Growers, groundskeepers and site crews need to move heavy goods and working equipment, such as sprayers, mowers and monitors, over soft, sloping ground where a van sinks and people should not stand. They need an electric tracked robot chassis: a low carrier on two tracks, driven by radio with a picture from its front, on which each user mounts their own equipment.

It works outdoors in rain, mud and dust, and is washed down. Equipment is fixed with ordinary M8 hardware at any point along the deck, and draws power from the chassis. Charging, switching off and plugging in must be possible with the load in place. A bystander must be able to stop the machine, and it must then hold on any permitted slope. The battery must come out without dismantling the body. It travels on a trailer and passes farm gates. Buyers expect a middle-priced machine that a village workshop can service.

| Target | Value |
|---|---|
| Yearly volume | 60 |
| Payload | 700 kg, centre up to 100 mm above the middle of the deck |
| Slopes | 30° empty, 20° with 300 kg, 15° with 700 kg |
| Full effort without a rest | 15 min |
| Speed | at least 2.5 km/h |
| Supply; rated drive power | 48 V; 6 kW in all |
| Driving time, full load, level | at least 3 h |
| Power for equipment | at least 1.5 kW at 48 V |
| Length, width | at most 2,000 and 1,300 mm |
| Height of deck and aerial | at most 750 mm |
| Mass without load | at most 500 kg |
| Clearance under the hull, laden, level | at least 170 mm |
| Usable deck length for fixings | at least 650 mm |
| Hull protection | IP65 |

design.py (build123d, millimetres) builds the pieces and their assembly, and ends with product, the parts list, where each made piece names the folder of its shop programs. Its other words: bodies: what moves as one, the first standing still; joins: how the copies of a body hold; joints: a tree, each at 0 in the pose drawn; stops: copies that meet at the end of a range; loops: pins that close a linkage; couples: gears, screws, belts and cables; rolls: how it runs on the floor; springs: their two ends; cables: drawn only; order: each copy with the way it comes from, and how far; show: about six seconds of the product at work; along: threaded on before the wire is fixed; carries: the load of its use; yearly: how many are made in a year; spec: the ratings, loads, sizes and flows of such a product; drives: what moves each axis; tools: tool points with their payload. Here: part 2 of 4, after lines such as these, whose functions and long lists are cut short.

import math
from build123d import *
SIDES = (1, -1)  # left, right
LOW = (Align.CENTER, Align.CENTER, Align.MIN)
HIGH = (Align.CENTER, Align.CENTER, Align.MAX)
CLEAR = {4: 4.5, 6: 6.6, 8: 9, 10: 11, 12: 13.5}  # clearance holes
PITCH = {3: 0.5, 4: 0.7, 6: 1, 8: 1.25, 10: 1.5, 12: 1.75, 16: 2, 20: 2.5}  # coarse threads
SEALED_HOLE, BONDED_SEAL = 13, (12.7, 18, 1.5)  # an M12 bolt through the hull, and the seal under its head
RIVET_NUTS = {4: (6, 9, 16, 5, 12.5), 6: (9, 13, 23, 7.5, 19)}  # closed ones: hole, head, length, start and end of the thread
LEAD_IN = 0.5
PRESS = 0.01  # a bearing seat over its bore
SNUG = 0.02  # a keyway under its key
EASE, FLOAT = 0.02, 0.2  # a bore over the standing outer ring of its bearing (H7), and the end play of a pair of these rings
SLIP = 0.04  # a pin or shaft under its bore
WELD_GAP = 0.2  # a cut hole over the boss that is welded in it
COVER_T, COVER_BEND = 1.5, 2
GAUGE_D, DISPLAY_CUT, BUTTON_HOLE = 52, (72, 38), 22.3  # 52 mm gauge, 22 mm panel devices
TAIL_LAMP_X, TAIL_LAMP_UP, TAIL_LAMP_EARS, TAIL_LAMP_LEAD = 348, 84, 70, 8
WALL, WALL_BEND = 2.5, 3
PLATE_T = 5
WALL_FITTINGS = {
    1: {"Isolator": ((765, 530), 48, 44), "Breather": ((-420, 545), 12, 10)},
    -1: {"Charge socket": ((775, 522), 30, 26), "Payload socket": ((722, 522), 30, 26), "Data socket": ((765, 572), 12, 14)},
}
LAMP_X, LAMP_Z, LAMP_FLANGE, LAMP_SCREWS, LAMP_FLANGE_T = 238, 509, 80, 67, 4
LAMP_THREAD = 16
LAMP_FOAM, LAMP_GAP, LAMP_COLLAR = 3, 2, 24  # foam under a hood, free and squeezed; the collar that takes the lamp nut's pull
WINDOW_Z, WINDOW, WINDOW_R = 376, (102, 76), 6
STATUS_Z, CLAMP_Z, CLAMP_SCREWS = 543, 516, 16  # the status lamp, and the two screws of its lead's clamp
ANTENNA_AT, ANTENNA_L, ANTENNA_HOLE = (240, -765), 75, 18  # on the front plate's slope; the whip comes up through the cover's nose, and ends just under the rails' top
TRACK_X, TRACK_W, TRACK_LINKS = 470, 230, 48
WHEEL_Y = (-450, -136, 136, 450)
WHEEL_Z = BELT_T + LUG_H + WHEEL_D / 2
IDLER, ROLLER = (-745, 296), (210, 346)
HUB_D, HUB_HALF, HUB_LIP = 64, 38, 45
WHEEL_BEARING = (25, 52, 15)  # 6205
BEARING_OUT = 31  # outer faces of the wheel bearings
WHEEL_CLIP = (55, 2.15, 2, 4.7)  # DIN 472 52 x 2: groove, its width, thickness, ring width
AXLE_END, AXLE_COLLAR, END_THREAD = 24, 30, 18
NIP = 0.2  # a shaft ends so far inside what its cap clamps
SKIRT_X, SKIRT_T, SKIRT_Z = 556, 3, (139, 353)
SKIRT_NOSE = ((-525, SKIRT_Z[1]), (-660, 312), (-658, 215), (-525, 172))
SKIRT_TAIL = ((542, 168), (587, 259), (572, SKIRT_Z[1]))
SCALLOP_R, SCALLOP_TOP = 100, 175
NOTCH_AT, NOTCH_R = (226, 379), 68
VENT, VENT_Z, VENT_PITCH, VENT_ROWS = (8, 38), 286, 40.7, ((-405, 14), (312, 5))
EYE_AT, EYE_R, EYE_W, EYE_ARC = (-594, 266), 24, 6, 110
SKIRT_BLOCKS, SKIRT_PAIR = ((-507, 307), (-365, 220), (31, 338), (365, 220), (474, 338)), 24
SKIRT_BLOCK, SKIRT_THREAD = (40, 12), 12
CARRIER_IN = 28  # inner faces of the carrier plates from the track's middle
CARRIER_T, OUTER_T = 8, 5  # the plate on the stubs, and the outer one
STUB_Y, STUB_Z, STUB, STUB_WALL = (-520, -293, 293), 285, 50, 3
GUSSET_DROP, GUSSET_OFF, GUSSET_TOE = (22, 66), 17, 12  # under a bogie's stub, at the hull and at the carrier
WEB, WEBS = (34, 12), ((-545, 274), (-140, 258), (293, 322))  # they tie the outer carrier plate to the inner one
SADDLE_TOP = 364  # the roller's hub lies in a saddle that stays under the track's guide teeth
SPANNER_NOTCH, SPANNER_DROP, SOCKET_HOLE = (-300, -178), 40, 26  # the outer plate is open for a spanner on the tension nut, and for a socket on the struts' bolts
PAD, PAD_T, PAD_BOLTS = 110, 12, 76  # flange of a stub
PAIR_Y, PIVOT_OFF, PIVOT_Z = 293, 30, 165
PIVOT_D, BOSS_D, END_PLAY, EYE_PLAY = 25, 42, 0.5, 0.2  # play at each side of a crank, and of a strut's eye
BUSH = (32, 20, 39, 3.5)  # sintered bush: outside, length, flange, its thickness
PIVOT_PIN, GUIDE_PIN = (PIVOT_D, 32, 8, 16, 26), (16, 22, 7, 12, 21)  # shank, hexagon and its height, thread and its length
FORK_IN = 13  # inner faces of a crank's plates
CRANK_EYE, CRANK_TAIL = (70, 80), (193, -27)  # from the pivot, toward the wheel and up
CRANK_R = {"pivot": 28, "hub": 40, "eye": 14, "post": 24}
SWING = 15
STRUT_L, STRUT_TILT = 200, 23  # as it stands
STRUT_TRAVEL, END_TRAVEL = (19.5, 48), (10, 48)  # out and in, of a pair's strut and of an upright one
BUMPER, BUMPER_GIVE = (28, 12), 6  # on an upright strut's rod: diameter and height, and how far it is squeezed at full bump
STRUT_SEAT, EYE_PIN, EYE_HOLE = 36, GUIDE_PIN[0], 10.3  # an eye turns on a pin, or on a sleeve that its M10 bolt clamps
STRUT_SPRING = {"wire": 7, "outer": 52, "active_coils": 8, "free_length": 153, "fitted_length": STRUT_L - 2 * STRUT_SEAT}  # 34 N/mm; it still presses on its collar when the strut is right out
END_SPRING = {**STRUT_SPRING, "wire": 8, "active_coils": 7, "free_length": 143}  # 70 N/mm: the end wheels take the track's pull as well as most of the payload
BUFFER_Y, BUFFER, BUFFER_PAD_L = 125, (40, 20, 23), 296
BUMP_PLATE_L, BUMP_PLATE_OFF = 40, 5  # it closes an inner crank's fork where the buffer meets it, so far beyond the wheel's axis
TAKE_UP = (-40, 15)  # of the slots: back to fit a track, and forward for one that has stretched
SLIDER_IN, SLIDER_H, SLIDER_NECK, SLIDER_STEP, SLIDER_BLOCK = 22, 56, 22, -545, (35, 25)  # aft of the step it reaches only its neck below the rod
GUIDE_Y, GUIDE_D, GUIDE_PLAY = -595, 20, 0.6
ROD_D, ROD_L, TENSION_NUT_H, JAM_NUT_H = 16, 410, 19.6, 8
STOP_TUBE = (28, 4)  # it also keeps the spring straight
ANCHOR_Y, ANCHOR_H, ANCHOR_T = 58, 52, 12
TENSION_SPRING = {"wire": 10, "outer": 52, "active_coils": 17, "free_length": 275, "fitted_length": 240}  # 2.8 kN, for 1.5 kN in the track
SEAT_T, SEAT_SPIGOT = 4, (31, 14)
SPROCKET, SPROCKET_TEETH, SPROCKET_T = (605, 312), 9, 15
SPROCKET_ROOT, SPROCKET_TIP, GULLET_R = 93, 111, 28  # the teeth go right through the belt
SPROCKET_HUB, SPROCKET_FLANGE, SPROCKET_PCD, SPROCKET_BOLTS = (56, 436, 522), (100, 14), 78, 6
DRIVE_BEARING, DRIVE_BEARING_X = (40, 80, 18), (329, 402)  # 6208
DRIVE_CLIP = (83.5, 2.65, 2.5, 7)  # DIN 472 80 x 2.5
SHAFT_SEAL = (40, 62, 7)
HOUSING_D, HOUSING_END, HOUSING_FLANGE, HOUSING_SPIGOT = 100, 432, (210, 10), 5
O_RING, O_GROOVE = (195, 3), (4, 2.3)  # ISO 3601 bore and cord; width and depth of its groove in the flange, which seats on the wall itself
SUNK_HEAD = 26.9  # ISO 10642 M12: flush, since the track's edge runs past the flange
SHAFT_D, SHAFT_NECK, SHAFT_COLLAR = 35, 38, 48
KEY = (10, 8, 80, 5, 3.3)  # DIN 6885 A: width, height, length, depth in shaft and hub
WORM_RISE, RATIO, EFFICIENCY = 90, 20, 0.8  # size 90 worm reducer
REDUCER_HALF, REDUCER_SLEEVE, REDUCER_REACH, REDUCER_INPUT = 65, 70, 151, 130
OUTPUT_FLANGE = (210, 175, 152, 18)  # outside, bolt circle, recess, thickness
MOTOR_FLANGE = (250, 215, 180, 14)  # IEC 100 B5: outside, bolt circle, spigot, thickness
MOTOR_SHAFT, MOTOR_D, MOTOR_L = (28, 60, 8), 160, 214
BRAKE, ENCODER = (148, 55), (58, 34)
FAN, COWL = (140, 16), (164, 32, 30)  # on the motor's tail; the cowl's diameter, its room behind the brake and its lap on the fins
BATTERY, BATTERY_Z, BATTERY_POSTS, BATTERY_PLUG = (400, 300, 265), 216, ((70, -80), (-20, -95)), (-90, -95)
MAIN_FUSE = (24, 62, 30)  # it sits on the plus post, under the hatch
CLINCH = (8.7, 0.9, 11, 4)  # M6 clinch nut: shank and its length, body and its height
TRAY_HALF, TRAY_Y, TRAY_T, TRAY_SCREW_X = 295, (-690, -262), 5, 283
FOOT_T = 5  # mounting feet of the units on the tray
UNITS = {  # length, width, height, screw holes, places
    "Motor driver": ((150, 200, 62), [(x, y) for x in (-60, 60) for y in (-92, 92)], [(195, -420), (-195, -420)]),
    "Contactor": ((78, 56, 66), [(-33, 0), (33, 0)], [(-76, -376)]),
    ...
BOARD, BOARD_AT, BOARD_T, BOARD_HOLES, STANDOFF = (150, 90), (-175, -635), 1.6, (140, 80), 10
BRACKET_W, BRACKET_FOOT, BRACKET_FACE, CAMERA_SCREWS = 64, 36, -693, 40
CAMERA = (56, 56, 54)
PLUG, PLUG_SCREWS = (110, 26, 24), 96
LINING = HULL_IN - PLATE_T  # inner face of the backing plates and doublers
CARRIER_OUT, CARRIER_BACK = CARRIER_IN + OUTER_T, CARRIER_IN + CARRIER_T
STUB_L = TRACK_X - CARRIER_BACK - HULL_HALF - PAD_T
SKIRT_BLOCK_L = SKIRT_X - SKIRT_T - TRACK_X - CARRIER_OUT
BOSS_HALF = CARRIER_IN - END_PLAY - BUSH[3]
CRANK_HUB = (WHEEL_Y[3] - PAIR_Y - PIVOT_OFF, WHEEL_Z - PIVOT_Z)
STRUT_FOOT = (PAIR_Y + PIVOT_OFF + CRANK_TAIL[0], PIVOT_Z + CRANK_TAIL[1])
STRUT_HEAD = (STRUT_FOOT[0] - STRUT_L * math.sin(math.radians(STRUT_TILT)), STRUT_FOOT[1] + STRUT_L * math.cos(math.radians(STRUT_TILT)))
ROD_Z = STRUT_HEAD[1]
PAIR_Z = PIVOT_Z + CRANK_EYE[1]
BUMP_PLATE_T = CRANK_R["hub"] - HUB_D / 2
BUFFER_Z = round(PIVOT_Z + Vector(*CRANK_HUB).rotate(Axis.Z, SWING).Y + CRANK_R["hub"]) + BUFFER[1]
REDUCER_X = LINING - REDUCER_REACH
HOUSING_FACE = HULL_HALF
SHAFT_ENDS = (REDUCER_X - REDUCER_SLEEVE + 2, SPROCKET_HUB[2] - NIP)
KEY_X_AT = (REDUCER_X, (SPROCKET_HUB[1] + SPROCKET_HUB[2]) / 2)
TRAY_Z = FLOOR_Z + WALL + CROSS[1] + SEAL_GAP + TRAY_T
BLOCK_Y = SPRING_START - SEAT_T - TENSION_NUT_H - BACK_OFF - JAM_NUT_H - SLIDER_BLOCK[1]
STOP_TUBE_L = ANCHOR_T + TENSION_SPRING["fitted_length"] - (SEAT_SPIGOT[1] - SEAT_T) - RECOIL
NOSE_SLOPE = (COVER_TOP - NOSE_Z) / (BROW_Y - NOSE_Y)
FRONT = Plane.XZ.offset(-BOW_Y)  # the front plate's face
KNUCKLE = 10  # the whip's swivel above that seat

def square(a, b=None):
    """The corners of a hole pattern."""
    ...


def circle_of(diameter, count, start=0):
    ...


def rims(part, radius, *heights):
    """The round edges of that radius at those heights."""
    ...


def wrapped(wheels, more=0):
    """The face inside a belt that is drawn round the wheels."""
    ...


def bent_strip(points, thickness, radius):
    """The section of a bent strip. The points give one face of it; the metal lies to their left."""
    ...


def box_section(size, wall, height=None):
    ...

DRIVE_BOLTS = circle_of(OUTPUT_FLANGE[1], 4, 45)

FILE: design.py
def make_hub(stock=0):
    """Bearing tube of a twin wheel; stock is left in the seat until it has been welded."""
    seat = (WHEEL_BEARING[1] + EASE) / 2 - stock
    with BuildPart() as hub:
        Cylinder(HUB_D / 2, 2 * HUB_HALF)
        Hole(HUB_LIP / 2)
        with Locations((0, 0, HUB_HALF)):
            Hole(seat, HUB_HALF + BEARING_OUT + FLOAT)
        chamfer(rims(hub, seat, HUB_HALF), 1 + stock)
        chamfer(rims(hub, HUB_D / 2, -HUB_HALF, HUB_HALF), LEAD_IN)
        with Locations((0, 0, BEARING_OUT)):
            Cylinder(WHEEL_CLIP[0] / 2, WHEEL_CLIP[1], align=LOW, mode=Mode.SUBTRACT)
    return hub.part


def make_skirt():
    with BuildPart() as skirt:
        with BuildSketch(Plane.YZ) as outline:
            Polygon(*SKIRT_NOSE, (WHEEL_Y[0] + 25, SKIRT_Z[0]), (WHEEL_Y[3], SKIRT_Z[0]), *SKIRT_TAIL, align=None)
            with Locations(*[(y, SCALLOP_TOP - SCALLOP_R) for y in WHEEL_Y]):
                Circle(SCALLOP_R, mode=Mode.SUBTRACT)
            with Locations(NOTCH_AT):
                Circle(NOTCH_R, mode=Mode.SUBTRACT)
            hem, corners = [[v for v in outline.vertices() if (abs(v.Y - SKIRT_Z[0]) < 0.01) == low] for low in (True, False)]
            fillet(hem, 50)
            fillet([v for v in outline.vertices() if any(v.distance(c) < 0.01 for c in corners)], 12)
            with Locations(*[(first + k * VENT_PITCH, VENT_Z) for first, count in VENT_ROWS for k in range(count)]):
                SlotOverall(VENT[1], VENT[0], rotation=90, mode=Mode.SUBTRACT)
            for middle in (90, 270):
                SlotArc(Edge.make_circle(EYE_R, Plane(EYE_AT), middle - EYE_ARC / 2, middle + EYE_ARC / 2), EYE_W, mode=Mode.SUBTRACT)
            with Locations(*SKIRT_BLOCKS), GridLocations(SKIRT_PAIR, 0, 2, 1):
                Circle(CLEAR[6] / 2, mode=Mode.SUBTRACT)
        extrude(amount=SKIRT_T / 2, both=True)
    return skirt.part


# ---------------------------------------------------------------- carrier and suspension

PIVOTS = [(end * PAIR_Y + way * PIVOT_OFF, PIVOT_Z) for end in (-1, 1) for way in (-1, 1)]  # in the order of the road wheels
ENDS = (-1, 1, -1, 1)  # the way in which each crank reaches for its wheel
CARRIER_BOLTS = [(-STRUT_HEAD[0], ROD_Z), (STRUT_HEAD[0], ROD_Z), (GUIDE_Y, ROD_Z)]
NOSE_EDGE = [(-360, 315), (-400, 345), (-665, 345), (-665, 295), (-560, 252)]
TAIL_EDGE = [(490, 305), (497, 352), (10, 352), (-10, 315)]
CRANK_EYES = [(y + way * CRANK_EYE[0], PAIR_Z) for (y, _), way in zip(PIVOTS, ENDS)]


def carrier_outline(corners, holes=()):
    with BuildSketch(Plane.YZ) as outline:
        Polygon(*corners, align=None)
        fillet([v for v in outline.vertices() if v.Y > 140], 5)
        fillet([v for v in outline.vertices() if v.Y < 140], 20)
        with Locations((ROLLER[0], SADDLE_TOP)):
            Trapezoid(HUB_D + 48, SADDLE_TOP - ROLLER[1], 60, align=(Align.CENTER, Align.MAX))
        with Locations((-62, 268), (62, 268)):
            SlotOverall(100, 44, mode=Mode.SUBTRACT)
        for places, diameter in (([ROLLER], HUB_D + WELD_GAP), (PIVOTS, PIVOT_D), (CARRIER_BOLTS, GUIDE_PIN[0]), *holes):
            with Locations(*places):
                Circle(diameter / 2, mode=Mode.SUBTRACT)
    return outline.sketch


def make_carrier_plate():
    """The inner plate, on the stubs; it is open where the struts' nuts swing."""
    leg = [(150, BUFFER_Z - 4), (162, 275), (236, 275), (236, 139), (350, 139), (350, 275)]
    with BuildPart() as plate:
        extrude(carrier_outline([*leg, (420, 275), *TAIL_EDGE, *NOSE_EDGE, (-480, 252), (-440, 275), *[(-y, z) for y, z in leg[::-1]]]), CARRIER_T / 2, both=True)
    return plate.part


def make_outer_carrier_plate():
    """It is deep under its notch, in which a spanner swings on the tension nut."""
    leg = [(222, BUFFER_Z - 4), (236, 139), (350, 139), (362, 190), (420, 214)]
    (start, end), floor = SPANNER_NOTCH, round(ROD_Z) - SPANNER_DROP
    notch = [(end + 18, 315), (end, floor), (start, floor), (start - 18, 315)]
    with BuildPart() as plate:
        extrude(carrier_outline([*leg, *TAIL_EDGE, *notch, *NOSE_EDGE, *[(-y, z) for y, z in leg[::-1]]], [(CRANK_EYES, SOCKET_HOLE)]), OUTER_T / 2, both=True)
    return plate.part


def make_carrier_web():
    with BuildPart() as web:
        Box(2 * CARRIER_IN, *WEB[::-1])
    return web.part


def make_gusset():
    """Its origin is the corner between a stub's underside and its flange."""
    with BuildPart() as gusset:
        with BuildSketch(Plane.XZ):
            Polygon((0, 0), (0, -GUSSET_DROP[0]), (STUB_L - GUSSET_TOE, -GUSSET_DROP[1]), (STUB_L, -GUSSET_DROP[1]), (STUB_L, 0), align=None)
        extrude(amount=PLATE_T / 2, both=True)
    return gusset.part


def make_stub():
    with BuildPart() as stub:
        extrude(box_section(STUB, STUB_WALL), STUB_L)
    return stub.part


def make_stub_flange():
    with BuildPart() as flange:
        with BuildSketch():
            RectangleRounded(PAD, PAD, 8)
            Circle(10, mode=Mode.SUBTRACT)  # vents the stub
            with Locations(*square(PAD_BOLTS)):
                Circle(12 / 2, mode=Mode.SUBTRACT)  # M12
        extrude(amount=PAD_T)
    return flange.part


def make_buffer_pad():
    with BuildPart() as pad:
        Box(2 * CARRIER_IN, BUFFER_PAD_L, PLATE_T, align=LOW)
        with GridLocations(0, 2 * BUFFER_Y, 1, 2):
            Hole(CLEAR[8] / 2)
    return pad.part


def make_anchor():
    with BuildPart() as anchor:
        Box(2 * CARRIER_IN, ANCHOR_H, ANCHOR_T, align=LOW)
        Hole((STOP_TUBE[0] + WELD_GAP) / 2)
    return anchor.part


def make_skirt_block():
    with BuildPart() as block:
        Box(*SKIRT_BLOCK, SKIRT_BLOCK_L, align=HIGH)
        with GridLocations(SKIRT_PAIR, 0, 2, 1):
            Hole(6 / 2, SKIRT_THREAD)  # M6
    return block.part


def crank_outline(tail):
    """A bell crank about its pivot: the wheel's hub, a post for the pair's strut and, at an end wheel, a tail for the upright strut."""
    hub, eye = (*CRANK_HUB, CRANK_R["hub"]), CRANK_R["eye"]
    with BuildSketch(Plane.YZ) as outline:
        add(wrapped([(0, 0, CRANK_R["pivot"]), hub]))
        add(wrapped([(CRANK_EYE[0], CRANK_HUB[1] / 2, CRANK_R["post"]), (*CRANK_EYE, eye)]))
        fillet([v for v in outline.vertices() if abs(v.X - CRANK_EYE[0]) < 30 and -10 < v.Y < 40], 12)
        if tail:
            add(wrapped([(*CRANK_HUB, CRANK_R["post"]), (*CRANK_TAIL, eye - 1)]))
            fillet([v for v in outline.vertices() if CRANK_HUB[0] + 20 < v.X < CRANK_HUB[0] + CRANK_R["hub"]], 8)
        Circle((BOSS_D + WELD_GAP) / 2, mode=Mode.SUBTRACT)
        with Locations(CRANK_HUB):
            Circle((HUB_D + WELD_GAP) / 2, mode=Mode.SUBTRACT)
        with Locations(CRANK_EYE, *[CRANK_TAIL] * tail):
            Circle(EYE_HOLE / 2, mode=Mode.SUBTRACT)
    return outline.sketch


def make_inner_crank_plate():
    with BuildPart() as plate:
        extrude(crank_outline(False), PLATE_T / 2, both=True)
    return plate.part


def make_end_crank_plate():
    with BuildPart() as plate:
        extrude(crank_outline(True), PLATE_T / 2, both=True)
    return plate.part


def make_bump_plate():
    """It lies on an inner crank's hub, between the fork's plates and flush with their edges."""
    with BuildPart() as plate:
        Box(2 * FORK_IN, BUMP_PLATE_L, BUMP_PLATE_T, align=LOW)
    return plate.part


def make_pivot_boss(stock=0):
    with BuildPart() as boss:
        Cylinder(BOSS_D / 2, 2 * BOSS_HALF)
        Hole(BUSH[0] / 2 - stock)
        chamfer(rims(boss, BUSH[0] / 2 - stock, -BOSS_HALF, BOSS_HALF), LEAD_IN + stock)
        chamfer(rims(boss, BOSS_D / 2, -BOSS_HALF, BOSS_HALF), LEAD_IN)
    return boss.part


PIN_L, PIN_RELIEF = CARRIER_OUT + CARRIER_BACK - NIP, 4.15


def relief_d(thread):
    return round(thread - 1.5 * PITCH[thread], 1)


def shoulder_pin(shank, across, head, thread, thread_l):
    """Its plain shank goes through both carrier plates."""
    with BuildPart() as pin:
        with BuildSketch():
            RegularPolygon(across / 2, 6, major_radius=False)
        extrude(amount=head)
        Cylinder((shank - SLIP) / 2, PIN_L, align=HIGH)
        Cylinder(relief_d(thread) / 2, PIN_L + PIN_RELIEF, align=HIGH)
        with Locations((0, 0, -PIN_L - PIN_RELIEF)):
            Cylinder(thread / 2, thread_l - PIN_RELIEF, align=HIGH)
        chamfer(rims(pin, (shank - SLIP) / 2, -PIN_L), 1)
        chamfer(rims(pin, thread / 2, -PIN_L - thread_l), 1.5)
    return pin.part


def make_pivot_pin():
    return shoulder_pin(*PIVOT_PIN)  # M16


def make_guide_bolt():
    return shoulder_pin(*GUIDE_PIN)  # M12


GUIDE_BUSH_L, GUIDE_BORE = CARRIER_IN - FORK_IN, GUIDE_PIN[0] + 0.25


def guide_roll(length, outside=GUIDE_D, bore=GUIDE_BORE):
    with BuildPart() as roll:
        Cylinder(outside / 2, length, align=LOW)
        chamfer(roll.edges().filter_by(GeomType.CIRCLE), LEAD_IN)
        Hole(bore / 2)
    return roll.part


def make_eye_sleeve():
    """The bolt clamps it between a crank's plates, and a strut's eye turns on it."""
    return guide_roll(2 * FORK_IN, EYE_PIN - SLIP, EYE_HOLE)


def make_guide_bush():
    """It spaces a strut's head between the carrier plates, and guides the slider."""
    return guide_roll(GUIDE_BUSH_L)


def make_guide_sleeve():
    return guide_roll(2 * CARRIER_IN)


def coil(spring):
    with BuildPart() as tube:
        Cylinder(spring["outer"] / 2, spring["fitted_length"], align=LOW)
        Hole(spring["outer"] / 2 - spring["wire"])
    return tube.part


def make_strut_spring():
    return coil(STRUT_SPRING)


def make_end_spring():
    return coil(END_SPRING)


def make_tension_spring():
    return coil(TENSION_SPRING)


def make_slider_plate():
    heel, end = IDLER[0] + 70, BLOCK_Y + SLIDER_BLOCK[1] + 5
    with BuildPart() as plate:
        with BuildSketch(Plane.YZ):
            add(wrapped([(*IDLER, CRANK_R["hub"]), (heel, ROD_Z, SLIDER_H / 2)]))
            with Locations((0, ROD_Z)):
                Polygon((heel, -SLIDER_H / 2), (SLIDER_STEP, -SLIDER_H / 2), (SLIDER_STEP + 20, -SLIDER_NECK), (end, -SLIDER_NECK), (end, SLIDER_H / 2), (heel, SLIDER_H / 2), align=None)
            with Locations(IDLER):
                Circle((HUB_D + WELD_GAP) / 2, mode=Mode.SUBTRACT)
            with Locations(*[(y + sum(TAKE_UP) / 2, ROD_Z) for y in (GUIDE_Y, -STRUT_HEAD[0])]):
                SlotOverall(TAKE_UP[1] - TAKE_UP[0] + GUIDE_D, GUIDE_D + GUIDE_PLAY, mode=Mode.SUBTRACT)
        extrude(amount=PLATE_T / 2, both=True)
    return plate.part


def make_slider_block():
    with BuildPart() as block:
        Box(2 * SLIDER_IN, *SLIDER_BLOCK, align=LOW)
        Hole(ROD_D / 2)  # M16
    return block.part


def make_spring_seat():
    with BuildPart() as seat:
        Cylinder(TENSION_SPRING["outer"] / 2, SEAT_T, align=LOW)
        Cylinder(SEAT_SPIGOT[0] / 2, SEAT_SPIGOT[1], align=LOW)
        chamfer(rims(seat, SEAT_SPIGOT[0] / 2, SEAT_SPIGOT[1]), 1)
        Hole(ROD_D / 2 + 0.25)
    return seat.part


def make_stop_tube():
    with BuildPart() as tube:
        Cylinder(STOP_TUBE[0] / 2, STOP_TUBE_L, align=LOW)
        Hole(STOP_TUBE[0] / 2 - STOP_TUBE[1])
    return tube.part


# ---------------------------------------------------------------- drive: Z runs outward from the robot's middle

HOUSING_START = LINING - HOUSING_SPIGOT
SEAT_END = DRIVE_BEARING_X[1] + DRIVE_BEARING[2] + FLOAT


def make_bearing_housing(groove=True):
    back, seat = HOUSING_FACE + HOUSING_FLANGE[1], (DRIVE_BEARING[1] + EASE) / 2
    with BuildPart() as housing:
        with BuildSketch(Plane.XZ):
            Polygon((seat, HOUSING_START), ((OUTPUT_FLANGE[2] - SLIP) / 2, HOUSING_START), ((OUTPUT_FLANGE[2] - SLIP) / 2, HOUSING_FACE), (HOUSING_FLANGE[0] / 2, HOUSING_FACE),
                    (HOUSING_FLANGE[0] / 2, back), (HOUSING_D / 2 + 10, back), (HOUSING_D / 2, back + 20), (HOUSING_D / 2, HOUSING_END), (SHAFT_SEAL[1] / 2, HOUSING_END),
                    (SHAFT_SEAL[1] / 2, SEAT_END), (seat, SEAT_END), align=None)
        revolve()
        chamfer(rims(housing, seat, HOUSING_START) + rims(housing, (OUTPUT_FLANGE[2] - SLIP) / 2, HOUSING_START) + rims(housing, SHAFT_SEAL[1] / 2, HOUSING_END)
                + rims(housing, HOUSING_D / 2, HOUSING_END) + rims(housing, HOUSING_FLANGE[0] / 2, back), 1)
        with Locations((0, 0, DRIVE_BEARING_X[0])):
            Cylinder(DRIVE_CLIP[0] / 2, DRIVE_CLIP[1], align=HIGH, mode=Mode.SUBTRACT)
        with Locations(*[(*at, back) for at in DRIVE_BOLTS]):
            CounterSinkHole(SEALED_HOLE / 2, SUNK_HEAD / 2, HOUSING_FLANGE[1] + 1, 90)
        if groove:
            with BuildSketch(Plane.XY.offset(HOUSING_FACE)):
                Circle((sum(O_RING) + O_GROOVE[0]) / 2)
                Circle((sum(O_RING) - O_GROOVE[0]) / 2, mode=Mode.SUBTRACT)
            extrude(amount=O_GROOVE[1], mode=Mode.SUBTRACT)
    return housing.part


def make_drive_shaft(stock=0, keyways=True):
    """Stock is left on the seats of bearings and seal for grinding."""
    end, seat = (SHAFT_D - SLIP) / 2, (DRIVE_BEARING[0] + PRESS) / 2 + stock
    steps = [(end, SHAFT_ENDS[0]), (SHAFT_NECK / 2, REDUCER_X + REDUCER_SLEEVE + 2), (seat, DRIVE_BEARING_X[0]), (SHAFT_COLLAR / 2, DRIVE_BEARING_X[0] + DRIVE_BEARING[2]),
             (seat, DRIVE_BEARING_X[1]), (end, SPROCKET_HUB[1]), (0, SHAFT_ENDS[1])]
    with BuildPart() as shaft:
        for (radius, start), (_, stop) in zip(steps, steps[1:]):
            with Locations((0, 0, start)):
                Cylinder(radius, stop - start, align=LOW)
        chamfer(rims(shaft, end, *SHAFT_ENDS), 1)
        chamfer(rims(shaft, seat, DRIVE_BEARING_X[0], SPROCKET_HUB[1]), 0.8 + stock)
        with Locations((0, 0, SHAFT_ENDS[1])):
            Hole(8 / 2, END_THREAD)  # M8
        if keyways:
            with BuildSketch(Plane.YZ.offset(SHAFT_D / 2 - KEY[3])), Locations(*[(0, x) for x in KEY_X_AT]):
                SlotCenterToCenter(KEY[2] - KEY[0], KEY[0] - SNUG, rotation=90)  # DIN 6885, P9
            extrude(amount=KEY[1], mode=Mode.SUBTRACT)
    return shaft.part


SPROCKET_FACE = TRACK_X - SPROCKET_T / 2


def make_sprocket_hub():
    diameter, start, end = SPROCKET_HUB
    with BuildPart() as hub:
        with Locations((0, 0, start)):
            Cylinder(diameter / 2, end - start, align=LOW)
        with Locations((0, 0, SPROCKET_FACE)):
            Cylinder(SPROCKET_FLANGE[0] / 2, SPROCKET_FLANGE[1], align=HIGH)
        Hole(SHAFT_D / 2, 2 * end)
        chamfer(rims(hub, diameter / 2, start, end) + rims(hub, SHAFT_D / 2, start), LEAD_IN)
        Box(SHAFT_D / 2 + KEY[4], KEY[0], end, align=(Align.MIN, Align.CENTER, Align.MIN), mode=Mode.SUBTRACT)
        with Locations(*[(*at, SPROCKET_FACE) for at in circle_of(SPROCKET_PCD, SPROCKET_BOLTS, 30)]):
            Hole(10 / 2, SPROCKET_FLANGE[1])  # M10
    return hub.part


def make_sprocket():
    with BuildPart() as sprocket:
        with BuildSketch() as outline:
            Circle(SPROCKET_TIP)
            with PolarLocations(SPROCKET_ROOT + GULLET_R, SPROCKET_TEETH):
                Circle(GULLET_R, mode=Mode.SUBTRACT)
            fillet(outline.vertices(), 6)
            Circle(SPROCKET_HUB[0] / 2 + 0.2, mode=Mode.SUBTRACT)
            with Locations(*circle_of(SPROCKET_PCD, SPROCKET_BOLTS, 30)):
                Circle(CLEAR[10] / 2, mode=Mode.SUBTRACT)
        extrude(amount=SPROCKET_T)
    return sprocket.part


# ---------------------------------------------------------------- electrics tray

TRAY_SCREWS = [(side * TRAY_SCREW_X, y) for y in STUB_Y[:2] for side in SIDES]
BRACKET_SCREWS = [(side * CAMERA_SCREWS / 2, BRACKET_FACE + BRACKET_FOOT - 10) for side in SIDES]
UNIT_SCREWS = {name: [(x + dx, y + dy) for x, y in places for dx, dy in holes] for name, (_, holes, places) in UNITS.items()}
STANDOFFS = [(BOARD_AT[0] + x, BOARD_AT[1] + y) for x, y in square(*BOARD_HOLES)]
TRAY_THREADS = [at for screws in UNIT_SCREWS.values() for at in screws] + BRACKET_SCREWS


def make_tray():
    """It spreads the drivers' heat into the hull's air."""
    with BuildPart() as tray:
        with BuildSketch():
            with Locations((0, sum(TRAY_Y) / 2)):
                RectangleRounded(2 * TRAY_HALF, TRAY_Y[1] - TRAY_Y[0], 10)
            for places, diameter in ((TRAY_SCREWS, CLEAR[6]), (TRAY_THREADS, 4), (STANDOFFS, 3)):  # M4, M3
                with Locations(*places):
                    Circle(diameter / 2, mode=Mode.SUBTRACT)
        extrude(amount=-TRAY_T)
    return tray.part


def make_camera_bracket():
    rise = WINDOW_Z - TRAY_Z
    with BuildPart() as bracket:
        extrude(Plane.YZ * bent_strip([(0, rise + CAMERA[1] / 2), (0, 0), (BRACKET_FOOT, 0)], WALL, WALL_BEND), BRACKET_W / 2, both=True)
        with Locations(*[(x, y - BRACKET_FACE) for x, y in BRACKET_SCREWS]):
            Hole(CLEAR[4] / 2)
        with Locations(Plane.XZ), Locations((0, rise)):
            Hole(7)  # the camera's plug
            with GridLocations(CAMERA_SCREWS, 0, 2, 1):
                Hole(CLEAR[4] / 2)
    return bracket.part


def make_vehicle_board():
    with BuildPart() as board:
        with BuildSketch():
            Rectangle(*BOARD)
            with Locations(*square(*BOARD_HOLES)):
                Circle(3.2 / 2, mode=Mode.SUBTRACT)
        extrude(amount=BOARD_T)
    return board.part


# ---------------------------------------------------------------- standard parts

HEADS = {  # diameter or width across flats, height, key
    "ISO4762": {3: (5.5, 3, 2.5), 4: (7, 4, 3), 6: (10, 6, 5), 8: (13, 8, 6), 10: (16, 10, 8)},
    "ISO7380": {4: (7.6, 2.2, 2.5), 6: (10.5, 3.3, 4), 8: (14, 4.4, 5)},
    "ISO4017": {10: (16, 6.4, 0), 12: (18, 7.5, 0)},
}
NUTS = {"ISO7040 M10": (10, 16, 8.4, 11.4), "ISO7040 M16": (16, 24, 14.8, TENSION_NUT_H), "ISO4035 M16": (16, 24, JAM_NUT_H, JAM_NUT_H),
        "ISO7040 M8": (8, 13, 6.8, 9.2), "ISO7040 M12": (12, 18, 10.8, 14.4)}  # thread, across flats, hexagon, height
SOCKET, SOCKET_PLUG = (17, 4, 12, 10), (15, 36)  # hexagon, its height, thread, its length; the plug on it
PIVOT_WASHER, GUIDE_WASHER = (17, 30, 3), (13, 24, 2.5)  # ISO 7089 M16, M12
FLANGE_BOLT_L = 55


def hexagon(across):
    with BuildSketch() as section:
        RegularPolygon(across / 2, 6, major_radius=False)
    return section.sketch


def make_screw(standard, d, length):
    width, height, key = HEADS[standard][d]
    with BuildPart() as screw:
        if standard == "ISO4017":
            extrude(hexagon(width), height)
        elif standard == "ISO4762":
            Cylinder(width / 2, height, align=LOW)
        else:
            with BuildSketch(Plane.XZ):
                with BuildLine():
                    Polyline((0.2 * width, height), (0, height), (0, 0), (width / 2, 0), (width / 2, 0.15 * height))
                    RadiusArc((0.2 * width, height), (width / 2, 0.15 * height), 0.6 * width)
                make_face()
            revolve()
        Cylinder(d / 2, length, align=HIGH)
        chamfer(rims(screw, d / 2, -length), min(0.6, 0.12 * d))
        if key:
            extrude(Pos(0, 0, height) * hexagon(key), -0.55 * height, mode=Mode.SUBTRACT)
    return screw.part


def make_flange_bolt():
    """Its origin lies in the top of its head. The ring under the head isn't drawn"""
    with BuildPart() as screw:
        Cone(12 / 2, SUNK_HEAD / 2, (SUNK_HEAD - 12) / 2, align=HIGH)
        Cylinder(12 / 2, FLANGE_BOLT_L, align=HIGH)
        chamfer(rims(screw, 12 / 2, -FLANGE_BOLT_L), 0.6)
        extrude(hexagon(8), -4.3, mode=Mode.SUBTRACT)
    return screw.part


def make_o_ring():
    with BuildPart() as ring:
        Torus(sum(O_RING) / 2, O_RING[1] / 2)
    return ring.part


def make_nut(d, across, hexagon_h, height):
    with BuildPart() as nut:
        extrude(hexagon(across), hexagon_h)
        Cylinder(0.45 * across, height, align=LOW)
        Hole(d / 2)
    return nut.part


def make_ring(bore, outside, width):
    with BuildPart() as ring:
        Cylinder(outside / 2, width, align=LOW)
        Hole(bore / 2)
    return ring.part


def make_bearing_ring(size, outer):
    bore, outside, width = size
    split_d = bore + 0.32 * (outside - bore)
    with BuildPart() as ring:
        add(make_ring(split_d + 0.1, outside, width) if outer else make_ring(bore, split_d, width))
        if outer:  # the seals lie a little deep
            with Locations((0, 0, 0), (0, 0, width)):
                Cylinder((bore + 0.75 * (outside - bore)) / 2, 1, mode=Mode.SUBTRACT)
    return ring.part


def make_drive_bearing_ring(outer):
    bore, outside, width = DRIVE_BEARING
    with BuildPart() as ring:
        add(make_bearing_ring(DRIVE_BEARING, outer))
        with Locations((0, 0, width / 2)):
            Cylinder((bore + 0.7 * (outside - bore) + 0.1 * outer) / 2, width / 2 + 0.1 * outer, mode=Mode.SUBTRACT if outer else Mode.ADD)
        Hole(bore / 2)
    return ring.part

def make_circlip(groove, _, thickness, width):
    with BuildPart() as clip:
        with BuildSketch():
            Circle(groove / 2)
            with Locations((0, -0.2 * width)):
                Circle(groove / 2 - 0.8 * width, mode=Mode.SUBTRACT)
            with Locations((0, -groove / 2)):
                Rectangle(0.33 * groove, 2.8 * width)
            Circle(groove / 2, mode=Mode.INTERSECT)
            Rectangle(0.14 * groove, groove, align=(Align.CENTER, Align.MAX), mode=Mode.SUBTRACT)
        extrude(amount=thickness)
    return clip.part


def make_bush():
    outside, length, flange, flange_t = BUSH
    shank = (outside + 0.04) / 2  # s7, for an H7 bore
    with BuildPart() as bush:
        Cylinder(flange / 2, flange_t, align=LOW)
        Cylinder(shank, length - flange_t, align=HIGH)
        Hole(PIVOT_D / 2)
        chamfer(rims(bush, shank, flange_t - length) + rims(bush, PIVOT_D / 2, flange_t, flange_t - length), 0.6)
    return bush.part


def make_shaft_seal():
    r, outside, w = SHAFT_SEAL[0] / 2, (SHAFT_SEAL[1] + 0.3) / 2, SHAFT_SEAL[2]  # its rubber jacket is oversize
    with BuildPart() as seal:
        with BuildSketch(Plane.XZ):
            Polygon((outside - 0.8, 0), (outside, 0.7), (outside, w - 0.7), (outside - 0.8, w), (outside - 3, w), (outside - 3, 2), (r + 2.2, 2), (r + 2.2, w - 0.4),
                    (r + 1.6, w - 0.4), (r, 5), (r + 1.4, 1.6), (r, 0.7), (r, 0.3), (r + 1.5, 0), align=None)
        revolve()
    return seal.part


def make_key():
    with BuildPart() as key:
        with BuildSketch():
            SlotOverall(KEY[2], KEY[0])
        extrude(amount=KEY[1])
        chamfer(key.faces().filter_by(Plane.XY).edges(), 0.5)
    return key.part


def make_rivet_nut(d, head_t):
    """Closed at its far end. The fold behind the sheet is left out"""
    hole, head, length, start, end = RIVET_NUTS[d]
    with BuildPart() as nut:
        Cylinder(head / 2, head_t, align=LOW)
        Cylinder(hole / 2 - 0.05, length, align=HIGH)
        with Locations((0, 0, head_t)):
            Hole(d / 2, head_t + end)
            Hole(0.6 * d, head_t + start)
    return nut.part


def make_clinch_nut():
    with BuildPart() as nut:
        Cylinder(CLINCH[0] / 2, CLINCH[1], align=HIGH)
        Cylinder(CLINCH[2] / 2, CLINCH[3], align=LOW)
        Hole(6 / 2)
    return nut.part


def make_buffer():
    d, height, stud = BUFFER
    with BuildPart() as buffer:
        Cone(d / 2, d / 2 - 2, height, align=LOW)
        fillet(rims(buffer, d / 2 - 2, height), 1.5)
        Cylinder(8 / 2, stud, align=HIGH)
    return buffer.part


def make_threaded_rod():
    with BuildPart() as rod:
        Cylinder(ROD_D / 2, ROD_L, align=HIGH)
        chamfer(rims(rod, ROD_D / 2, -ROD_L), 0.6)
    return rod.part


def make_standoff():
    with BuildPart() as standoff:
        extrude(hexagon(5.5), STANDOFF)
        Cylinder(3 / 2, 6, align=HIGH)
        with Locations((0, 0, STANDOFF)):
            Hole(3 / 2, 7)
    return standoff.part


LEAD_CLAMP = (26, 10, 8)


def make_lead_clamp():
    with BuildPart() as clamp:
        Box(*LEAD_CLAMP, align=LOW)
        Box(4, LEAD_CLAMP[1], 2 * 4, mode=Mode.SUBTRACT)
        with GridLocations(CLAMP_SCREWS, 0, 2, 1):
            Cylinder(4 / 2, LEAD_CLAMP[2] - 1, align=LOW, mode=Mode.SUBTRACT)
    return clamp.part


def make_lamp_socket():
    """Socket and plug are drawn as one"""
    with BuildPart() as socket:
        extrude(hexagon(SOCKET[0]), SOCKET[1])
        Cylinder(SOCKET_PLUG[0] / 2, SOCKET_PLUG[1], align=LOW)
        fillet(rims(socket, SOCKET_PLUG[0] / 2, SOCKET_PLUG[1]), 3)
        Cylinder(SOCKET[2] / 2, SOCKET[3], align=HIGH)
    return socket.part


# ---------------------------------------------------------------- bought units

DAMPER_EYE, DAMPER_D, DAMPER_BORE, DAMPER_ROD, PISTON = (26, 2 * (FORK_IN - EYE_PLAY)), 30, 24, 12, 6
DAMPER_SEAT, DAMPER_STOP = 5, 2
SEAT_BEVEL = 4  # on the back of the tube's spring seat, which swings under the slider's plates
DAMPER_END = STRUT_L - STRUT_SEAT - DAMPER_STOP - STRUT_TRAVEL[1]  # the rod's shoulder would strike here
DAMPER_CAP, DAMPER_FLOOR = DAMPER_END - 5, STRUT_SEAT - 3  # the ends of the piston's room


def damper_end():
    """An eye on its stem; the strut's axis is Z."""
    with BuildPart() as end:
        Cylinder(DAMPER_EYE[0] / 2, DAMPER_EYE[1], rotation=(0, 90, 0))
        Cylinder(9, STRUT_SEAT - DAMPER_SEAT, align=LOW)
        Cylinder(EYE_PIN / 2 + 0.02, 2 * DAMPER_EYE[1], rotation=(0, 90, 0), mode=Mode.SUBTRACT)
    return end.part


def make_damper_tube():
    with BuildPart() as tube:
        add(damper_end())
        with Locations((0, 0, STRUT_SEAT)):
            Cylinder(STRUT_SPRING["outer"] / 2, DAMPER_SEAT, align=HIGH)
            Cylinder(STRUT_SPRING["outer"] / 2 - END_SPRING["wire"] - 0.5, 6, align=LOW)
            Cylinder(DAMPER_D / 2, DAMPER_END - STRUT_SEAT, align=LOW)
        chamfer(rims(tube, STRUT_SPRING["outer"] / 2, STRUT_SEAT - DAMPER_SEAT), SEAT_BEVEL)
        with Locations((0, 0, DAMPER_FLOOR)):
            Cylinder(DAMPER_BORE / 2, DAMPER_CAP - DAMPER_FLOOR, align=LOW, mode=Mode.SUBTRACT)
        with Locations((0, 0, DAMPER_END)):
            Hole(DAMPER_ROD / 2 + 0.05, 10)
    return tube.part


def make_damper_rod(travel):
    crown = DAMPER_CAP - travel[0]
    with BuildPart() as rod:
        add(Pos(0, 0, STRUT_L) * Rot(180, 0, 0) * damper_end())
        with Locations((0, 0, STRUT_L - STRUT_SEAT)):
            Cylinder(DAMPER_D / 2 - 3, DAMPER_STOP, align=HIGH)
        with Locations((0, 0, crown)):
            Cylinder(DAMPER_ROD / 2, STRUT_L - STRUT_SEAT + DAMPER_SEAT - crown, align=LOW)
            Cylinder(DAMPER_BORE / 2 - 0.05, PISTON, align=HIGH)
    return rod.part


def make_damper_bumper():
    with BuildPart() as bumper:
        with Locations((0, 0, STRUT_L - STRUT_SEAT - DAMPER_STOP)):
            Cone(BUMPER[0] / 2 - 3, BUMPER[0] / 2, BUMPER[1], align=HIGH)
            Cylinder(DAMPER_ROD / 2, BUMPER[1], align=HIGH, mode=Mode.SUBTRACT)
    return bumper.part


def make_damper_collar():
    """The slotted seat that is slid in behind the spring."""
    with BuildPart() as collar, Locations((0, 0, STRUT_L - STRUT_SEAT)):
        Cylinder(STRUT_SPRING["outer"] / 2, DAMPER_SEAT, align=LOW)
        Cylinder(DAMPER_ROD / 2, DAMPER_SEAT, align=LOW, mode=Mode.SUBTRACT)
        Box(STRUT_SPRING["outer"], DAMPER_ROD, DAMPER_SEAT, align=(Align.MAX, Align.CENTER, Align.MIN), mode=Mode.SUBTRACT)
    return collar.part


WORM_WHEEL, WORM_D, SLEEVE_D, QUILL_D, REDUCER_R, INPUT_T = (146, 36), 33, 50, 45, 103, 18
MOTOR_BOLTS = circle_of(MOTOR_FLANGE[1], 4, 45)
WORM_AXIS = Plane((0, -REDUCER_INPUT, WORM_RISE), (-1, 0, 0), (0, 1, 0))  # from the motor's flange into the reducer
WORM_L, THRUST = REDUCER_INPUT + REDUCER_R - 12, (62, 17)  # the worm's thrust bearing


def make_reducer_case():
    with BuildPart() as case:
        with BuildSketch(Plane.YZ):
            RectangleRounded(2 * REDUCER_R, 2 * REDUCER_R, 45)
        extrude(amount=REDUCER_HALF - 10, both=True)
        Cylinder(80, 2 * REDUCER_HALF, rotation=(0, 90, 0))
        with Locations(WORM_AXIS):
            Cylinder(45, REDUCER_INPUT + REDUCER_R, align=LOW)
            Cylinder(MOTOR_FLANGE[0] / 2, INPUT_T, align=LOW)
            Cylinder(MOTOR_FLANGE[2] / 2, 5, align=LOW, mode=Mode.SUBTRACT)
            Cylinder(QUILL_D / 2 + 0.05, WORM_L + 1, align=LOW, mode=Mode.SUBTRACT)
            with Locations((0, 0, WORM_L - THRUST[1] / 2)):
                Cylinder(THRUST[0] / 2 + 0.05, THRUST[1] + 0.1, mode=Mode.SUBTRACT)
            with Locations(*MOTOR_BOLTS):
                Cylinder(CLEAR[12] / 2, INPUT_T, align=LOW, mode=Mode.SUBTRACT)
        Cylinder(WORM_WHEEL[0] / 2 + 3, WORM_WHEEL[1] + 0.2, rotation=(0, 90, 0), mode=Mode.SUBTRACT)
        Cylinder(SLEEVE_D / 2 + 0.05, 2 * REDUCER_HALF, rotation=(0, 90, 0), mode=Mode.SUBTRACT)
    return case.part


def make_reducer_flange():
    outside, _, recess, thickness = OUTPUT_FLANGE
    with BuildPart() as flange:
        with BuildSketch(Plane.XZ):
            Polygon((40, REDUCER_HALF), (76, REDUCER_HALF), (76, REDUCER_HALF + 12), (62, REDUCER_HALF + 20), (62, REDUCER_REACH - thickness - 14), (72, REDUCER_REACH - thickness),
                    (outside / 2, REDUCER_REACH - thickness), (outside / 2, REDUCER_REACH), (recess / 2, REDUCER_REACH), (recess / 2, REDUCER_REACH - 6), (52, REDUCER_REACH - 6), (52, REDUCER_HALF + 12), (40, REDUCER_HALF + 12), align=None)
        revolve()
        with Locations(*[(*at, REDUCER_REACH) for at in DRIVE_BOLTS]):
            Hole(CLEAR[12] / 2, thickness)
    return flange.part


def make_worm_wheel():
    with BuildPart() as wheel:
        Cylinder(WORM_WHEEL[0] / 2, WORM_WHEEL[1])
        Cylinder(SLEEVE_D / 2, 2 * REDUCER_SLEEVE)
        Hole(SHAFT_D / 2)
        Box(SHAFT_D / 2 + KEY[4], KEY[0], 2 * REDUCER_SLEEVE, align=(Align.MIN, Align.CENTER, Align.CENTER), mode=Mode.SUBTRACT)
    return wheel.part


def make_worm():
    d, length, key = MOTOR_SHAFT
    with BuildPart() as worm:
        with Locations((0, 0, 6)):
            Cylinder(QUILL_D / 2, length + 4, align=LOW)
            Cylinder(WORM_D / 2, WORM_L - 6, align=LOW)
        with Locations((0, 0, WORM_L)):
            Cylinder(THRUST[0] / 2, THRUST[1], align=HIGH)
        Cylinder(d / 2, length + 2, align=LOW, mode=Mode.SUBTRACT)
        Box(key, d / 2 + 3.3, length + 2, align=(Align.CENTER, Align.MIN, Align.MIN), mode=Mode.SUBTRACT)
    return worm.part


ROTOR, TAIL_SHAFT, TERMINAL_BOX, PHASE_PITCH = (92, 140), (25, 12), (90, 46, 90, -70), 26  # the box: width, height, length, middle
GLAND_Y, GLAND_END = MOTOR_D / 2 + TERMINAL_BOX[1] / 2 - 2, TERMINAL_BOX[3] - TERMINAL_BOX[2] / 2 - 14


def make_motor_stator():
    outside, _, spigot, thickness = MOTOR_FLANGE
    with BuildPart() as stator:
        Cylinder(MOTOR_D / 2, MOTOR_L, align=HIGH)
        with Locations((0, 0, -MOTOR_L)), PolarLocations(MOTOR_D / 2, 20):
            Box(16, 12, MOTOR_L - 36, align=LOW, mode=Mode.SUBTRACT)  # between the fins
        Cylinder(outside / 2, thickness, align=HIGH)
        Cylinder((spigot - SLIP) / 2, 4, align=LOW)
        with Locations((0, MOTOR_D / 2 - 10, TERMINAL_BOX[3])):
            Box(TERMINAL_BOX[0], TERMINAL_BOX[1] + 10, TERMINAL_BOX[2], align=(Align.CENTER, Align.MIN, Align.CENTER))
        with Locations((0, GLAND_Y, GLAND_END)), GridLocations(PHASE_PITCH, 0, 3, 1):
            Cylinder(10, 16, align=LOW)
        with Locations(*MOTOR_BOLTS):
            Cylinder(CLEAR[12] / 2, thickness, align=HIGH, mode=Mode.SUBTRACT)
        Cylinder(MOTOR_SHAFT[0] / 2 + 0.05, 2 * MOTOR_L, mode=Mode.SUBTRACT)
        with Locations((0, 0, -MOTOR_L / 2)):
            Cylinder(ROTOR[0] / 2 + 0.6, ROTOR[1] + 0.2, mode=Mode.SUBTRACT)
    return stator.part


def make_motor_rotor():
    d, length, key = MOTOR_SHAFT
    with BuildPart() as rotor:
        Cylinder((d - 0.02) / 2, length, align=LOW)
        Cylinder((d - 0.02) / 2, MOTOR_L, align=HIGH)
        Cylinder(TAIL_SHAFT[0] / 2, MOTOR_L + 30, align=HIGH)
        Cylinder(TAIL_SHAFT[1] / 2, MOTOR_L + BRAKE[1] + COWL[1] + 20, align=HIGH)
        with Locations((0, 0, -MOTOR_L / 2)):
            Cylinder(ROTOR[0] / 2, ROTOR[1])
        with Locations((0, 0, 8)):
            Box(key, d / 2 + 3, length - 12, align=(Align.CENTER, Align.MIN, Align.MIN))
    return rotor.part


def make_brake_body():
    with BuildPart() as body:
        Cylinder(BRAKE[0] / 2, BRAKE[1], align=HIGH)
        chamfer(rims(body, BRAKE[0] / 2, -BRAKE[1]), 1.5)
        Cylinder(61, 10.4, align=HIGH, mode=Mode.SUBTRACT)
        Hole(21.5)
        with Locations((0, 0, -BRAKE[1])), PolarLocations(66, 3, 90):
            Cylinder(5, 6, align=HIGH)
    return body.part


def make_brake_disc():
    with BuildPart() as disc, Locations((0, 0, -0.2)):
        Cylinder(59.5, 10, align=HIGH)
        Cylinder(21, 25, align=HIGH)
        Hole(TAIL_SHAFT[0] / 2)
    return disc.part


def make_motor_fan():
    """Its origin lies on the back of the brake."""
    with BuildPart() as fan, Locations((0, 0, -10)):
        Cylinder(FAN[0] / 2, 2, align=HIGH)
        Cylinder(12, FAN[1], align=HIGH)
        with PolarLocations(FAN[0] / 2 - 2, 8):
            Box(FAN[0] / 3, 2, FAN[1], align=(Align.MAX, Align.CENTER, Align.MAX))
        Hole(TAIL_SHAFT[1] / 2)
    return fan.part


def make_fan_cowl():
    """It leads the fan's air along the fins to the reducer, and carries the encoder."""
    wall, length = (COWL[0] - MOTOR_D) / 2, COWL[1] + BRAKE[1] + COWL[2]
    with BuildPart() as cowl:
        Cylinder(COWL[0] / 2, length, align=LOW)
        with Locations((0, 0, wall)):
            Cylinder(MOTOR_D / 2, length, align=LOW, mode=Mode.SUBTRACT)
        with PolarLocations(50, 8):
            Cylinder(15, wall, align=LOW, mode=Mode.SUBTRACT)
        Cylinder(TAIL_SHAFT[1], wall, align=LOW, mode=Mode.SUBTRACT)
    return cowl.part


def make_encoder_body():
    with BuildPart() as body:
        Cylinder(ENCODER[0] / 2, ENCODER[1], align=HIGH)
        chamfer(rims(body, ENCODER[0] / 2, -ENCODER[1]), 2)
        Cylinder(21.5, ENCODER[1] - 10, align=HIGH, mode=Mode.SUBTRACT)
    return body.part


def make_encoder_disc():
    with BuildPart() as disc, Locations((0, 0, -6)):
        Cylinder(20, 2, align=HIGH)
        Cylinder(10, 12, align=HIGH)
        Hole(TAIL_SHAFT[1] / 2)
    return disc.part


STUD = 12  # terminal studs stand so far above their unit
PHASES = [(x, 70) for x in (-35, 0, 35)]
DRIVER_PLUS, DRIVER_MINUS, DRIVER_ENCODER, DRIVER_BRAKE = (0, -20), (0, -70), (0, 34), (0, 8)
STUDS = {
    "Motor driver": [*PHASES, DRIVER_PLUS, DRIVER_MINUS], "Fuse box": [(4, 0), (-40, 0), (-18, 0), (22, -14)], "Payload diode": [(0, -20), (0, 20)], "Contactor": [(-14, 0), (14, 0)],
    "Bus bar": [(x, 0) for x in (-42, 0, 42, 21)],
}


def make_unit(name):
    """A unit on the tray: its foot with the screw holes, its case, and its terminals."""
    (length, width, height), holes, _ = UNITS[name]
    with BuildPart() as unit:
        with BuildSketch():
            RectangleRounded(length, width, 4)
            with Locations(*holes):
                Circle(CLEAR[4] / 2, mode=Mode.SUBTRACT)
        extrude(amount=FOOT_T)
        with BuildSketch():
            if name == "Contactor":
                Circle(width / 2 - 1)
            else:
                RectangleRounded(*((length, width - 30) if abs(holes[0][1]) > abs(holes[0][0]) else (length - 28, width)), 3)
        extrude(amount=height)
        if name in ("Motor driver", "Converter"):
            with Locations(*[(x * (length / 2 - 8 - 14 * (name == "Converter") - 9 * k), 0, height) for x in SIDES for k in range(3)]):
                Box(4, width, height / 2, align=HIGH, mode=Mode.SUBTRACT)  # between the fins
        if name == "Motor driver":
            with Locations(*[(*at, height) for at in (DRIVER_ENCODER, DRIVER_BRAKE)]):
                Box(24, 14, STUD, align=LOW)
        for at in STUDS.get(name, []):
            with Locations((*at, height)):
                Cylinder(5.5, STUD, align=LOW)
    return unit.part


def make_battery():
    with BuildPart() as battery:
        Box(*BATTERY, align=LOW)
        fillet(battery.edges().filter_by(Axis.Z), 8)
        with Locations(*[(*at, BATTERY[2]) for at in BATTERY_POSTS]):
            Cylinder(11, STUD, align=LOW)
        with Locations((*BATTERY_POSTS[0], BATTERY[2] + STUD)):
            Hole(8 / 2, STUD + 2)  # M8
        with Locations((*BATTERY_PLUG, BATTERY[2])):
            Cylinder(8, STUD, align=LOW)
        with Locations(*[(side * 170, 0, BATTERY[2]) for side in SIDES]):  # handles
            Box(18, 120, 26, align=LOW)
            Box(18, 96, 18, align=LOW, mode=Mode.SUBTRACT)
    return battery.part


FUSE_REACH = MAIN_FUSE[1] - MAIN_FUSE[0]  # from the battery's post to the fuse's stud


def make_main_fuse():
    width, _, height = MAIN_FUSE
    with BuildPart() as fuse:
        with BuildSketch(), Locations((0, FUSE_REACH / 2)):
            SlotCenterToCenter(FUSE_REACH, width, rotation=90)
        extrude(amount=FOOT_T)
        Hole(CLEAR[8] / 2)
        with Locations((0, FUSE_REACH)):
            Box(width - 2, width - 2, height - STUD, align=LOW)
            Cylinder(5.5, height, align=LOW)
    return fuse.part


def make_plug():
    with BuildPart() as plug:
        Box(*PLUG[:2], FOOT_T, align=LOW)
        Box(PLUG[0] - 28, *PLUG[1:], align=LOW)
        with GridLocations(PLUG_SCREWS, 0, 2, 1):
            Hole(CLEAR[4] / 2)
    return plug.part


def make_camera():
    with BuildPart() as camera:
        with BuildSketch():
            RectangleRounded(*CAMERA[:2], 6)
        extrude(amount=CAMERA[2])
        Cylinder(25, CAMERA[2] + 34, align=LOW)
        with Locations((0, 0, CAMERA[2] + 34 + 26)):
            Sphere(32, mode=Mode.SUBTRACT)
        with GridLocations(CAMERA_SCREWS, 0, 2, 1):
            Cylinder(4 / 2, 10, align=LOW, mode=Mode.SUBTRACT)
    return camera.part


def panel_device(bezel, height, thread, depth):
    """A round bezel in front of a panel, and the threaded body behind it."""
    with BuildPart() as device:
        Cylinder(bezel / 2, height, align=LOW)
        chamfer(rims(device, bezel / 2, height), 1.5)
        Cylinder(thread / 2, depth, align=HIGH)
    return device.part


HEADLAMP, GAUGE, KEY_SWITCH, ANTENNA = (42, 12, LAMP_THREAD, 20), (58, 6, GAUGE_D, 24), (28, 9, 22, 44), (16, 4, 12, 14)
STATUS_LAMP = (17, 4, 12, 18)
FITTINGS = {name: (side, *rest) for side, fittings in WALL_FITTINGS.items() for name, rest in fittings.items()}
BREATHER, ISOLATOR, POWER_SOCKET, DATA_SOCKET = [(*bezel, *FITTINGS[name][2:]) for name, bezel in (("Breather", (17, 7)), ("Isolator", (60, 8)), ("Payload socket", (40, 5)), ("Data socket", (17, 4)))]
KNOB, KNOB_STEM, ISOLATOR_STUDS = (46, 22), (14, 10), circle_of(26, 2, 90)
STOP_COLLAR, STOP_HEAD, STOP_RISE, STOP_TRAVEL, STOP_DEEP = (29.5, 11, 22, 13), (40, 19), 39, 5, 47
PANEL_NUT = 6


def make_headlamp():
    with BuildPart() as lamp:
        add(panel_device(*HEADLAMP))
        with Locations((0, 0, HEADLAMP[1])):
            Cone(10, 16, 6, align=HIGH, mode=Mode.SUBTRACT)
    return lamp.part


def make_headlamp_lens():
    with BuildPart() as lens:
        with Locations((0, 0, HEADLAMP[1] - 6)):
            Sphere(10, arc_size1=0, align=LOW)
    return lens.part


def make_gauge():
    with BuildPart() as gauge:
        add(panel_device(*GAUGE))
        with Locations((0, 0, GAUGE[1])):
            Hole(23, 3)
    return gauge.part


def make_gauge_face():
    with BuildPart() as face:
        with Locations((0, 0, GAUGE[1] - 3)):
            Cylinder(23, 2, align=LOW)
        with Locations((0, 0, GAUGE[1] - 1)):
            Box(32, 18, 1, mode=Mode.SUBTRACT)
    return face.part


def make_display():
    w, h = DISPLAY_CUT
    with BuildPart() as display:
        Box(w + 8, h + 5, 3, align=LOW)
        chamfer(display.edges().group_by(Axis.Z)[-1], 1.5)
        Box(w - 0.4, h - 0.4, 22, align=HIGH)
        with Locations((0, 0, 3)):
            Box(w - 10, h - 8, 2, mode=Mode.SUBTRACT)
        with BuildSketch(Plane.XZ):  # a sprung barb at each end
            Polygon((w / 2 - 0.2, -COVER_T), (w / 2 + 0.6, -COVER_T), (w / 2 - 0.2, -COVER_T - 8), align=None)
            mirror(about=Plane.YZ)
        extrude(amount=6, both=True)
        with Locations(*[(side * (w / 2 - 2.4), 0, 0) for side in SIDES]):
            Box(2, 14, 22, align=HIGH, mode=Mode.SUBTRACT)
    return display.part


def make_key_switch():
    with BuildPart() as switch:
        add(panel_device(*KEY_SWITCH))
        Cylinder(8, KEY_SWITCH[1] + 5, align=LOW)
        with Locations((0, 0, KEY_SWITCH[1] + 5)):
            Box(2, 9, 12, mode=Mode.SUBTRACT)
    return switch.part


def make_stop_body():
    with BuildPart() as body:
        add(panel_device(*STOP_COLLAR))
        with Locations((0, 0, STOP_COLLAR[1])):
            Hole(9.15, STOP_TRAVEL + 1)
    return body.part


def make_stop_head():
    with BuildPart() as head:
        with Locations((0, 0, STOP_RISE)):
            Cylinder(STOP_HEAD[0] / 2, STOP_HEAD[1], align=HIGH)
            fillet(rims(head, STOP_HEAD[0] / 2, STOP_RISE), 9)
            Cylinder(9, STOP_RISE - STOP_COLLAR[1] + 1, align=HIGH)
    return head.part


def make_stop_contacts():
    with BuildPart() as contacts:
        with Locations((0, 0, -STOP_COLLAR[3])):
            Box(STOP_COLLAR[0], STOP_COLLAR[0], 6, align=HIGH)
            with GridLocations(10, 0, 2, 1):
                Box(9.7, 38, STOP_DEEP - STOP_COLLAR[3], align=HIGH)
    return contacts.part


def make_antenna():
    """A bulkhead base, and the whip swivelled upright on it."""
    with BuildPart() as antenna:
        add(panel_device(*ANTENNA))
        Cylinder(4.5, KNUCKLE, align=LOW)
        with Locations(Pos(0, 0, KNUCKLE) * Rot(-math.degrees(math.atan(NOSE_SLOPE)), 0, 0)):
            Sphere(5.5)
            Cone(4.8, 3, ANTENNA_L, align=LOW)
    return antenna.part


def make_status_lamp():
    with BuildPart() as lamp:
        add(panel_device(*STATUS_LAMP))
        Cylinder(5, STATUS_LAMP[1] + 3, align=LOW)
        fillet(rims(lamp, 5, STATUS_LAMP[1] + 3), 2.5)
    return lamp.part


def make_isolator():
    with BuildPart() as body:
        add(panel_device(*ISOLATOR))
        with Locations((0, 0, ISOLATOR[1])):
            Hole(KNOB_STEM[0] / 2 + 0.1, KNOB_STEM[1] + 0.1)
        with Locations(*[(*at, -ISOLATOR[3]) for at in ISOLATOR_STUDS]):
            Cylinder(5.5, STUD, align=HIGH)
    return body.part


def make_isolator_knob():
    with BuildPart() as knob, Locations((0, 0, ISOLATOR[1] + 0.1)):
        Cylinder(KNOB[0] / 2, 4, align=LOW)
        Box(KNOB[0] - 4, 12, KNOB[1], align=LOW)
        Cylinder(KNOB_STEM[0] / 2, KNOB_STEM[1], align=HIGH)
    return knob.part


def make_capped_socket(device):
    """Its screw cap is drawn on, and as one with it"""
    with BuildPart() as socket:
        add(panel_device(*device))
        Cylinder(device[0] / 2 - 2, device[1] + 14, align=LOW)
        fillet(rims(socket, device[0] / 2 - 2, device[1] + 14), 2)
    return socket.part


def make_breather():
    return panel_device(*BREATHER)


TAIL_LAMP, TAIL_LENS, TAIL_EAR_T, TAIL_BOOT = (58, 20), (46, 18), 4.5, 4


def make_tail_lamp():
    with BuildPart() as lamp:
        with BuildSketch():
            add(wrapped([(-TAIL_LAMP_EARS / 2, 0, 6), (0, 0, TAIL_LAMP[0] / 2), (TAIL_LAMP_EARS / 2, 0, 6), (0, 0, TAIL_LAMP[0] / 2)]))
            with GridLocations(TAIL_LAMP_EARS, 0, 2, 1):
                Circle(CLEAR[4] / 2, mode=Mode.SUBTRACT)
        extrude(amount=TAIL_EAR_T)
        Cone(TAIL_LAMP[0] / 2 - 1, TAIL_LENS[0] / 2 + 2, TAIL_LAMP[1], align=LOW)
        Cylinder(TAIL_LAMP_LEAD / 2 - 0.25, TAIL_BOOT, align=HIGH)  # it guards the lead in the cover's hole
    return lamp.part


def make_tail_lens():
    with BuildPart() as lens:
        with Locations((0, 0, TAIL_LAMP[1])):
            Cylinder(TAIL_LENS[0] / 2, TAIL_LENS[1], align=LOW)
        fillet(lens.edges().group_by(Axis.Z)[-1], 12)
    return lens.part


# ---------------------------------------------------------------- places

STATIONS = [*[(y, WHEEL_Z) for y in WHEEL_Y], IDLER, ROLLER]  # the twin wheels of one side
TAIL_EYES = [(way * STRUT_FOOT[0], STRUT_FOOT[1]) for way in (-1, 1)]
STRUTS = [(CARRIER_BOLTS[0], TAIL_EYES[0]), (CRANK_EYES[0], CRANK_EYES[1]), (CRANK_EYES[3], CRANK_EYES[2]), (CARRIER_BOLTS[1], TAIL_EYES[1])]  # eyes of tube and rod
FLIP = Rot(180, 0, 0)


def facing(side, x, y, z, way=1):
    """A place at x from the robot's middle, with Z outward (or inward) and X to the rear."""
    return Plane((side * x, y, z), (0, 1, 0), (side * way, 0, 0)).location


def on_tracks(spots, *offsets, way=1):
    """For each side, each spot (y, z) and each offset from the track's middle."""
    return [facing(side, TRACK_X + out, *spot, way) for side in SIDES for spot in spots for out in offsets]


def twins(spots, out):
    """The outer and the inner of a pair that face away from each other."""
    return [facing(side, TRACK_X + way * out, *spot, way) for side in SIDES for spot in spots for way in (1, -1)]


def on_drives(*offsets, way=1):
    return [facing(side, x, *SPROCKET, way) for side in SIDES for x in offsets]


def on_rods(*places, way=1):
    """Along the tensioner's rod, with Z to the rear (or to the front)."""
    return [Plane((side * TRACK_X, y, ROD_Z), (1, 0, 0), (0, way, 0)).location for side in SIDES for y in places]


def around(places, spots, z=0):
    return [at * Pos(*spot, z) for at in places for spot in spots]


def crank_plates(cranks):
    return [Pos(side * (TRACK_X + way * (FORK_IN + PLATE_T / 2)), *PIVOTS[k]) * Rot(0, 0, 90 - 90 * ENDS[k]) for side in SIDES for k in cranks for way in (1, -1)]


struts = [Plane((side * TRACK_X, *tube), (1, 0, 0), (0, rod[0] - tube[0], rod[1] - tube[1])).location for side in SIDES for tube, rod in STRUTS]
bump_plates = [Pos(side * TRACK_X, WHEEL_Y[k], WHEEL_Z) * Rot(0, 0, 90 - 90 * ENDS[k]) * Rot(-SWING, 0, 0) * Pos(0, BUMP_PLATE_OFF, HUB_D / 2) for side in SIDES for k in (1, 2)]  # level at full swing
pair_struts, end_struts = [[at for k, at in enumerate(struts) if k % 4 in kind] for kind in ((1, 2), (0, 3))]
stubs = [(y, STUB_Z) for y in STUB_Y]
on_walls = lambda x, way=1: [facing(side, x, *spot, way) for side in SIDES for spot in stubs]
motors = [Pos(side * REDUCER_X, *SPROCKET) * WORM_AXIS.location for side in SIDES]
brakes = [at * Pos(0, 0, -MOTOR_L) for at in motors]
fans = [at * Pos(0, 0, -BRAKE[1]) for at in brakes]
encoders = [at * Pos(0, 0, -COWL[1]) for at in fans]
lamps = [FRONT.location * Pos(side * LAMP_X, LAMP_Z, LAMP_GAP) for side in SIDES]
headlamps = [at * Pos(0, 0, LAMP_FLANGE_T) for at in lamps]
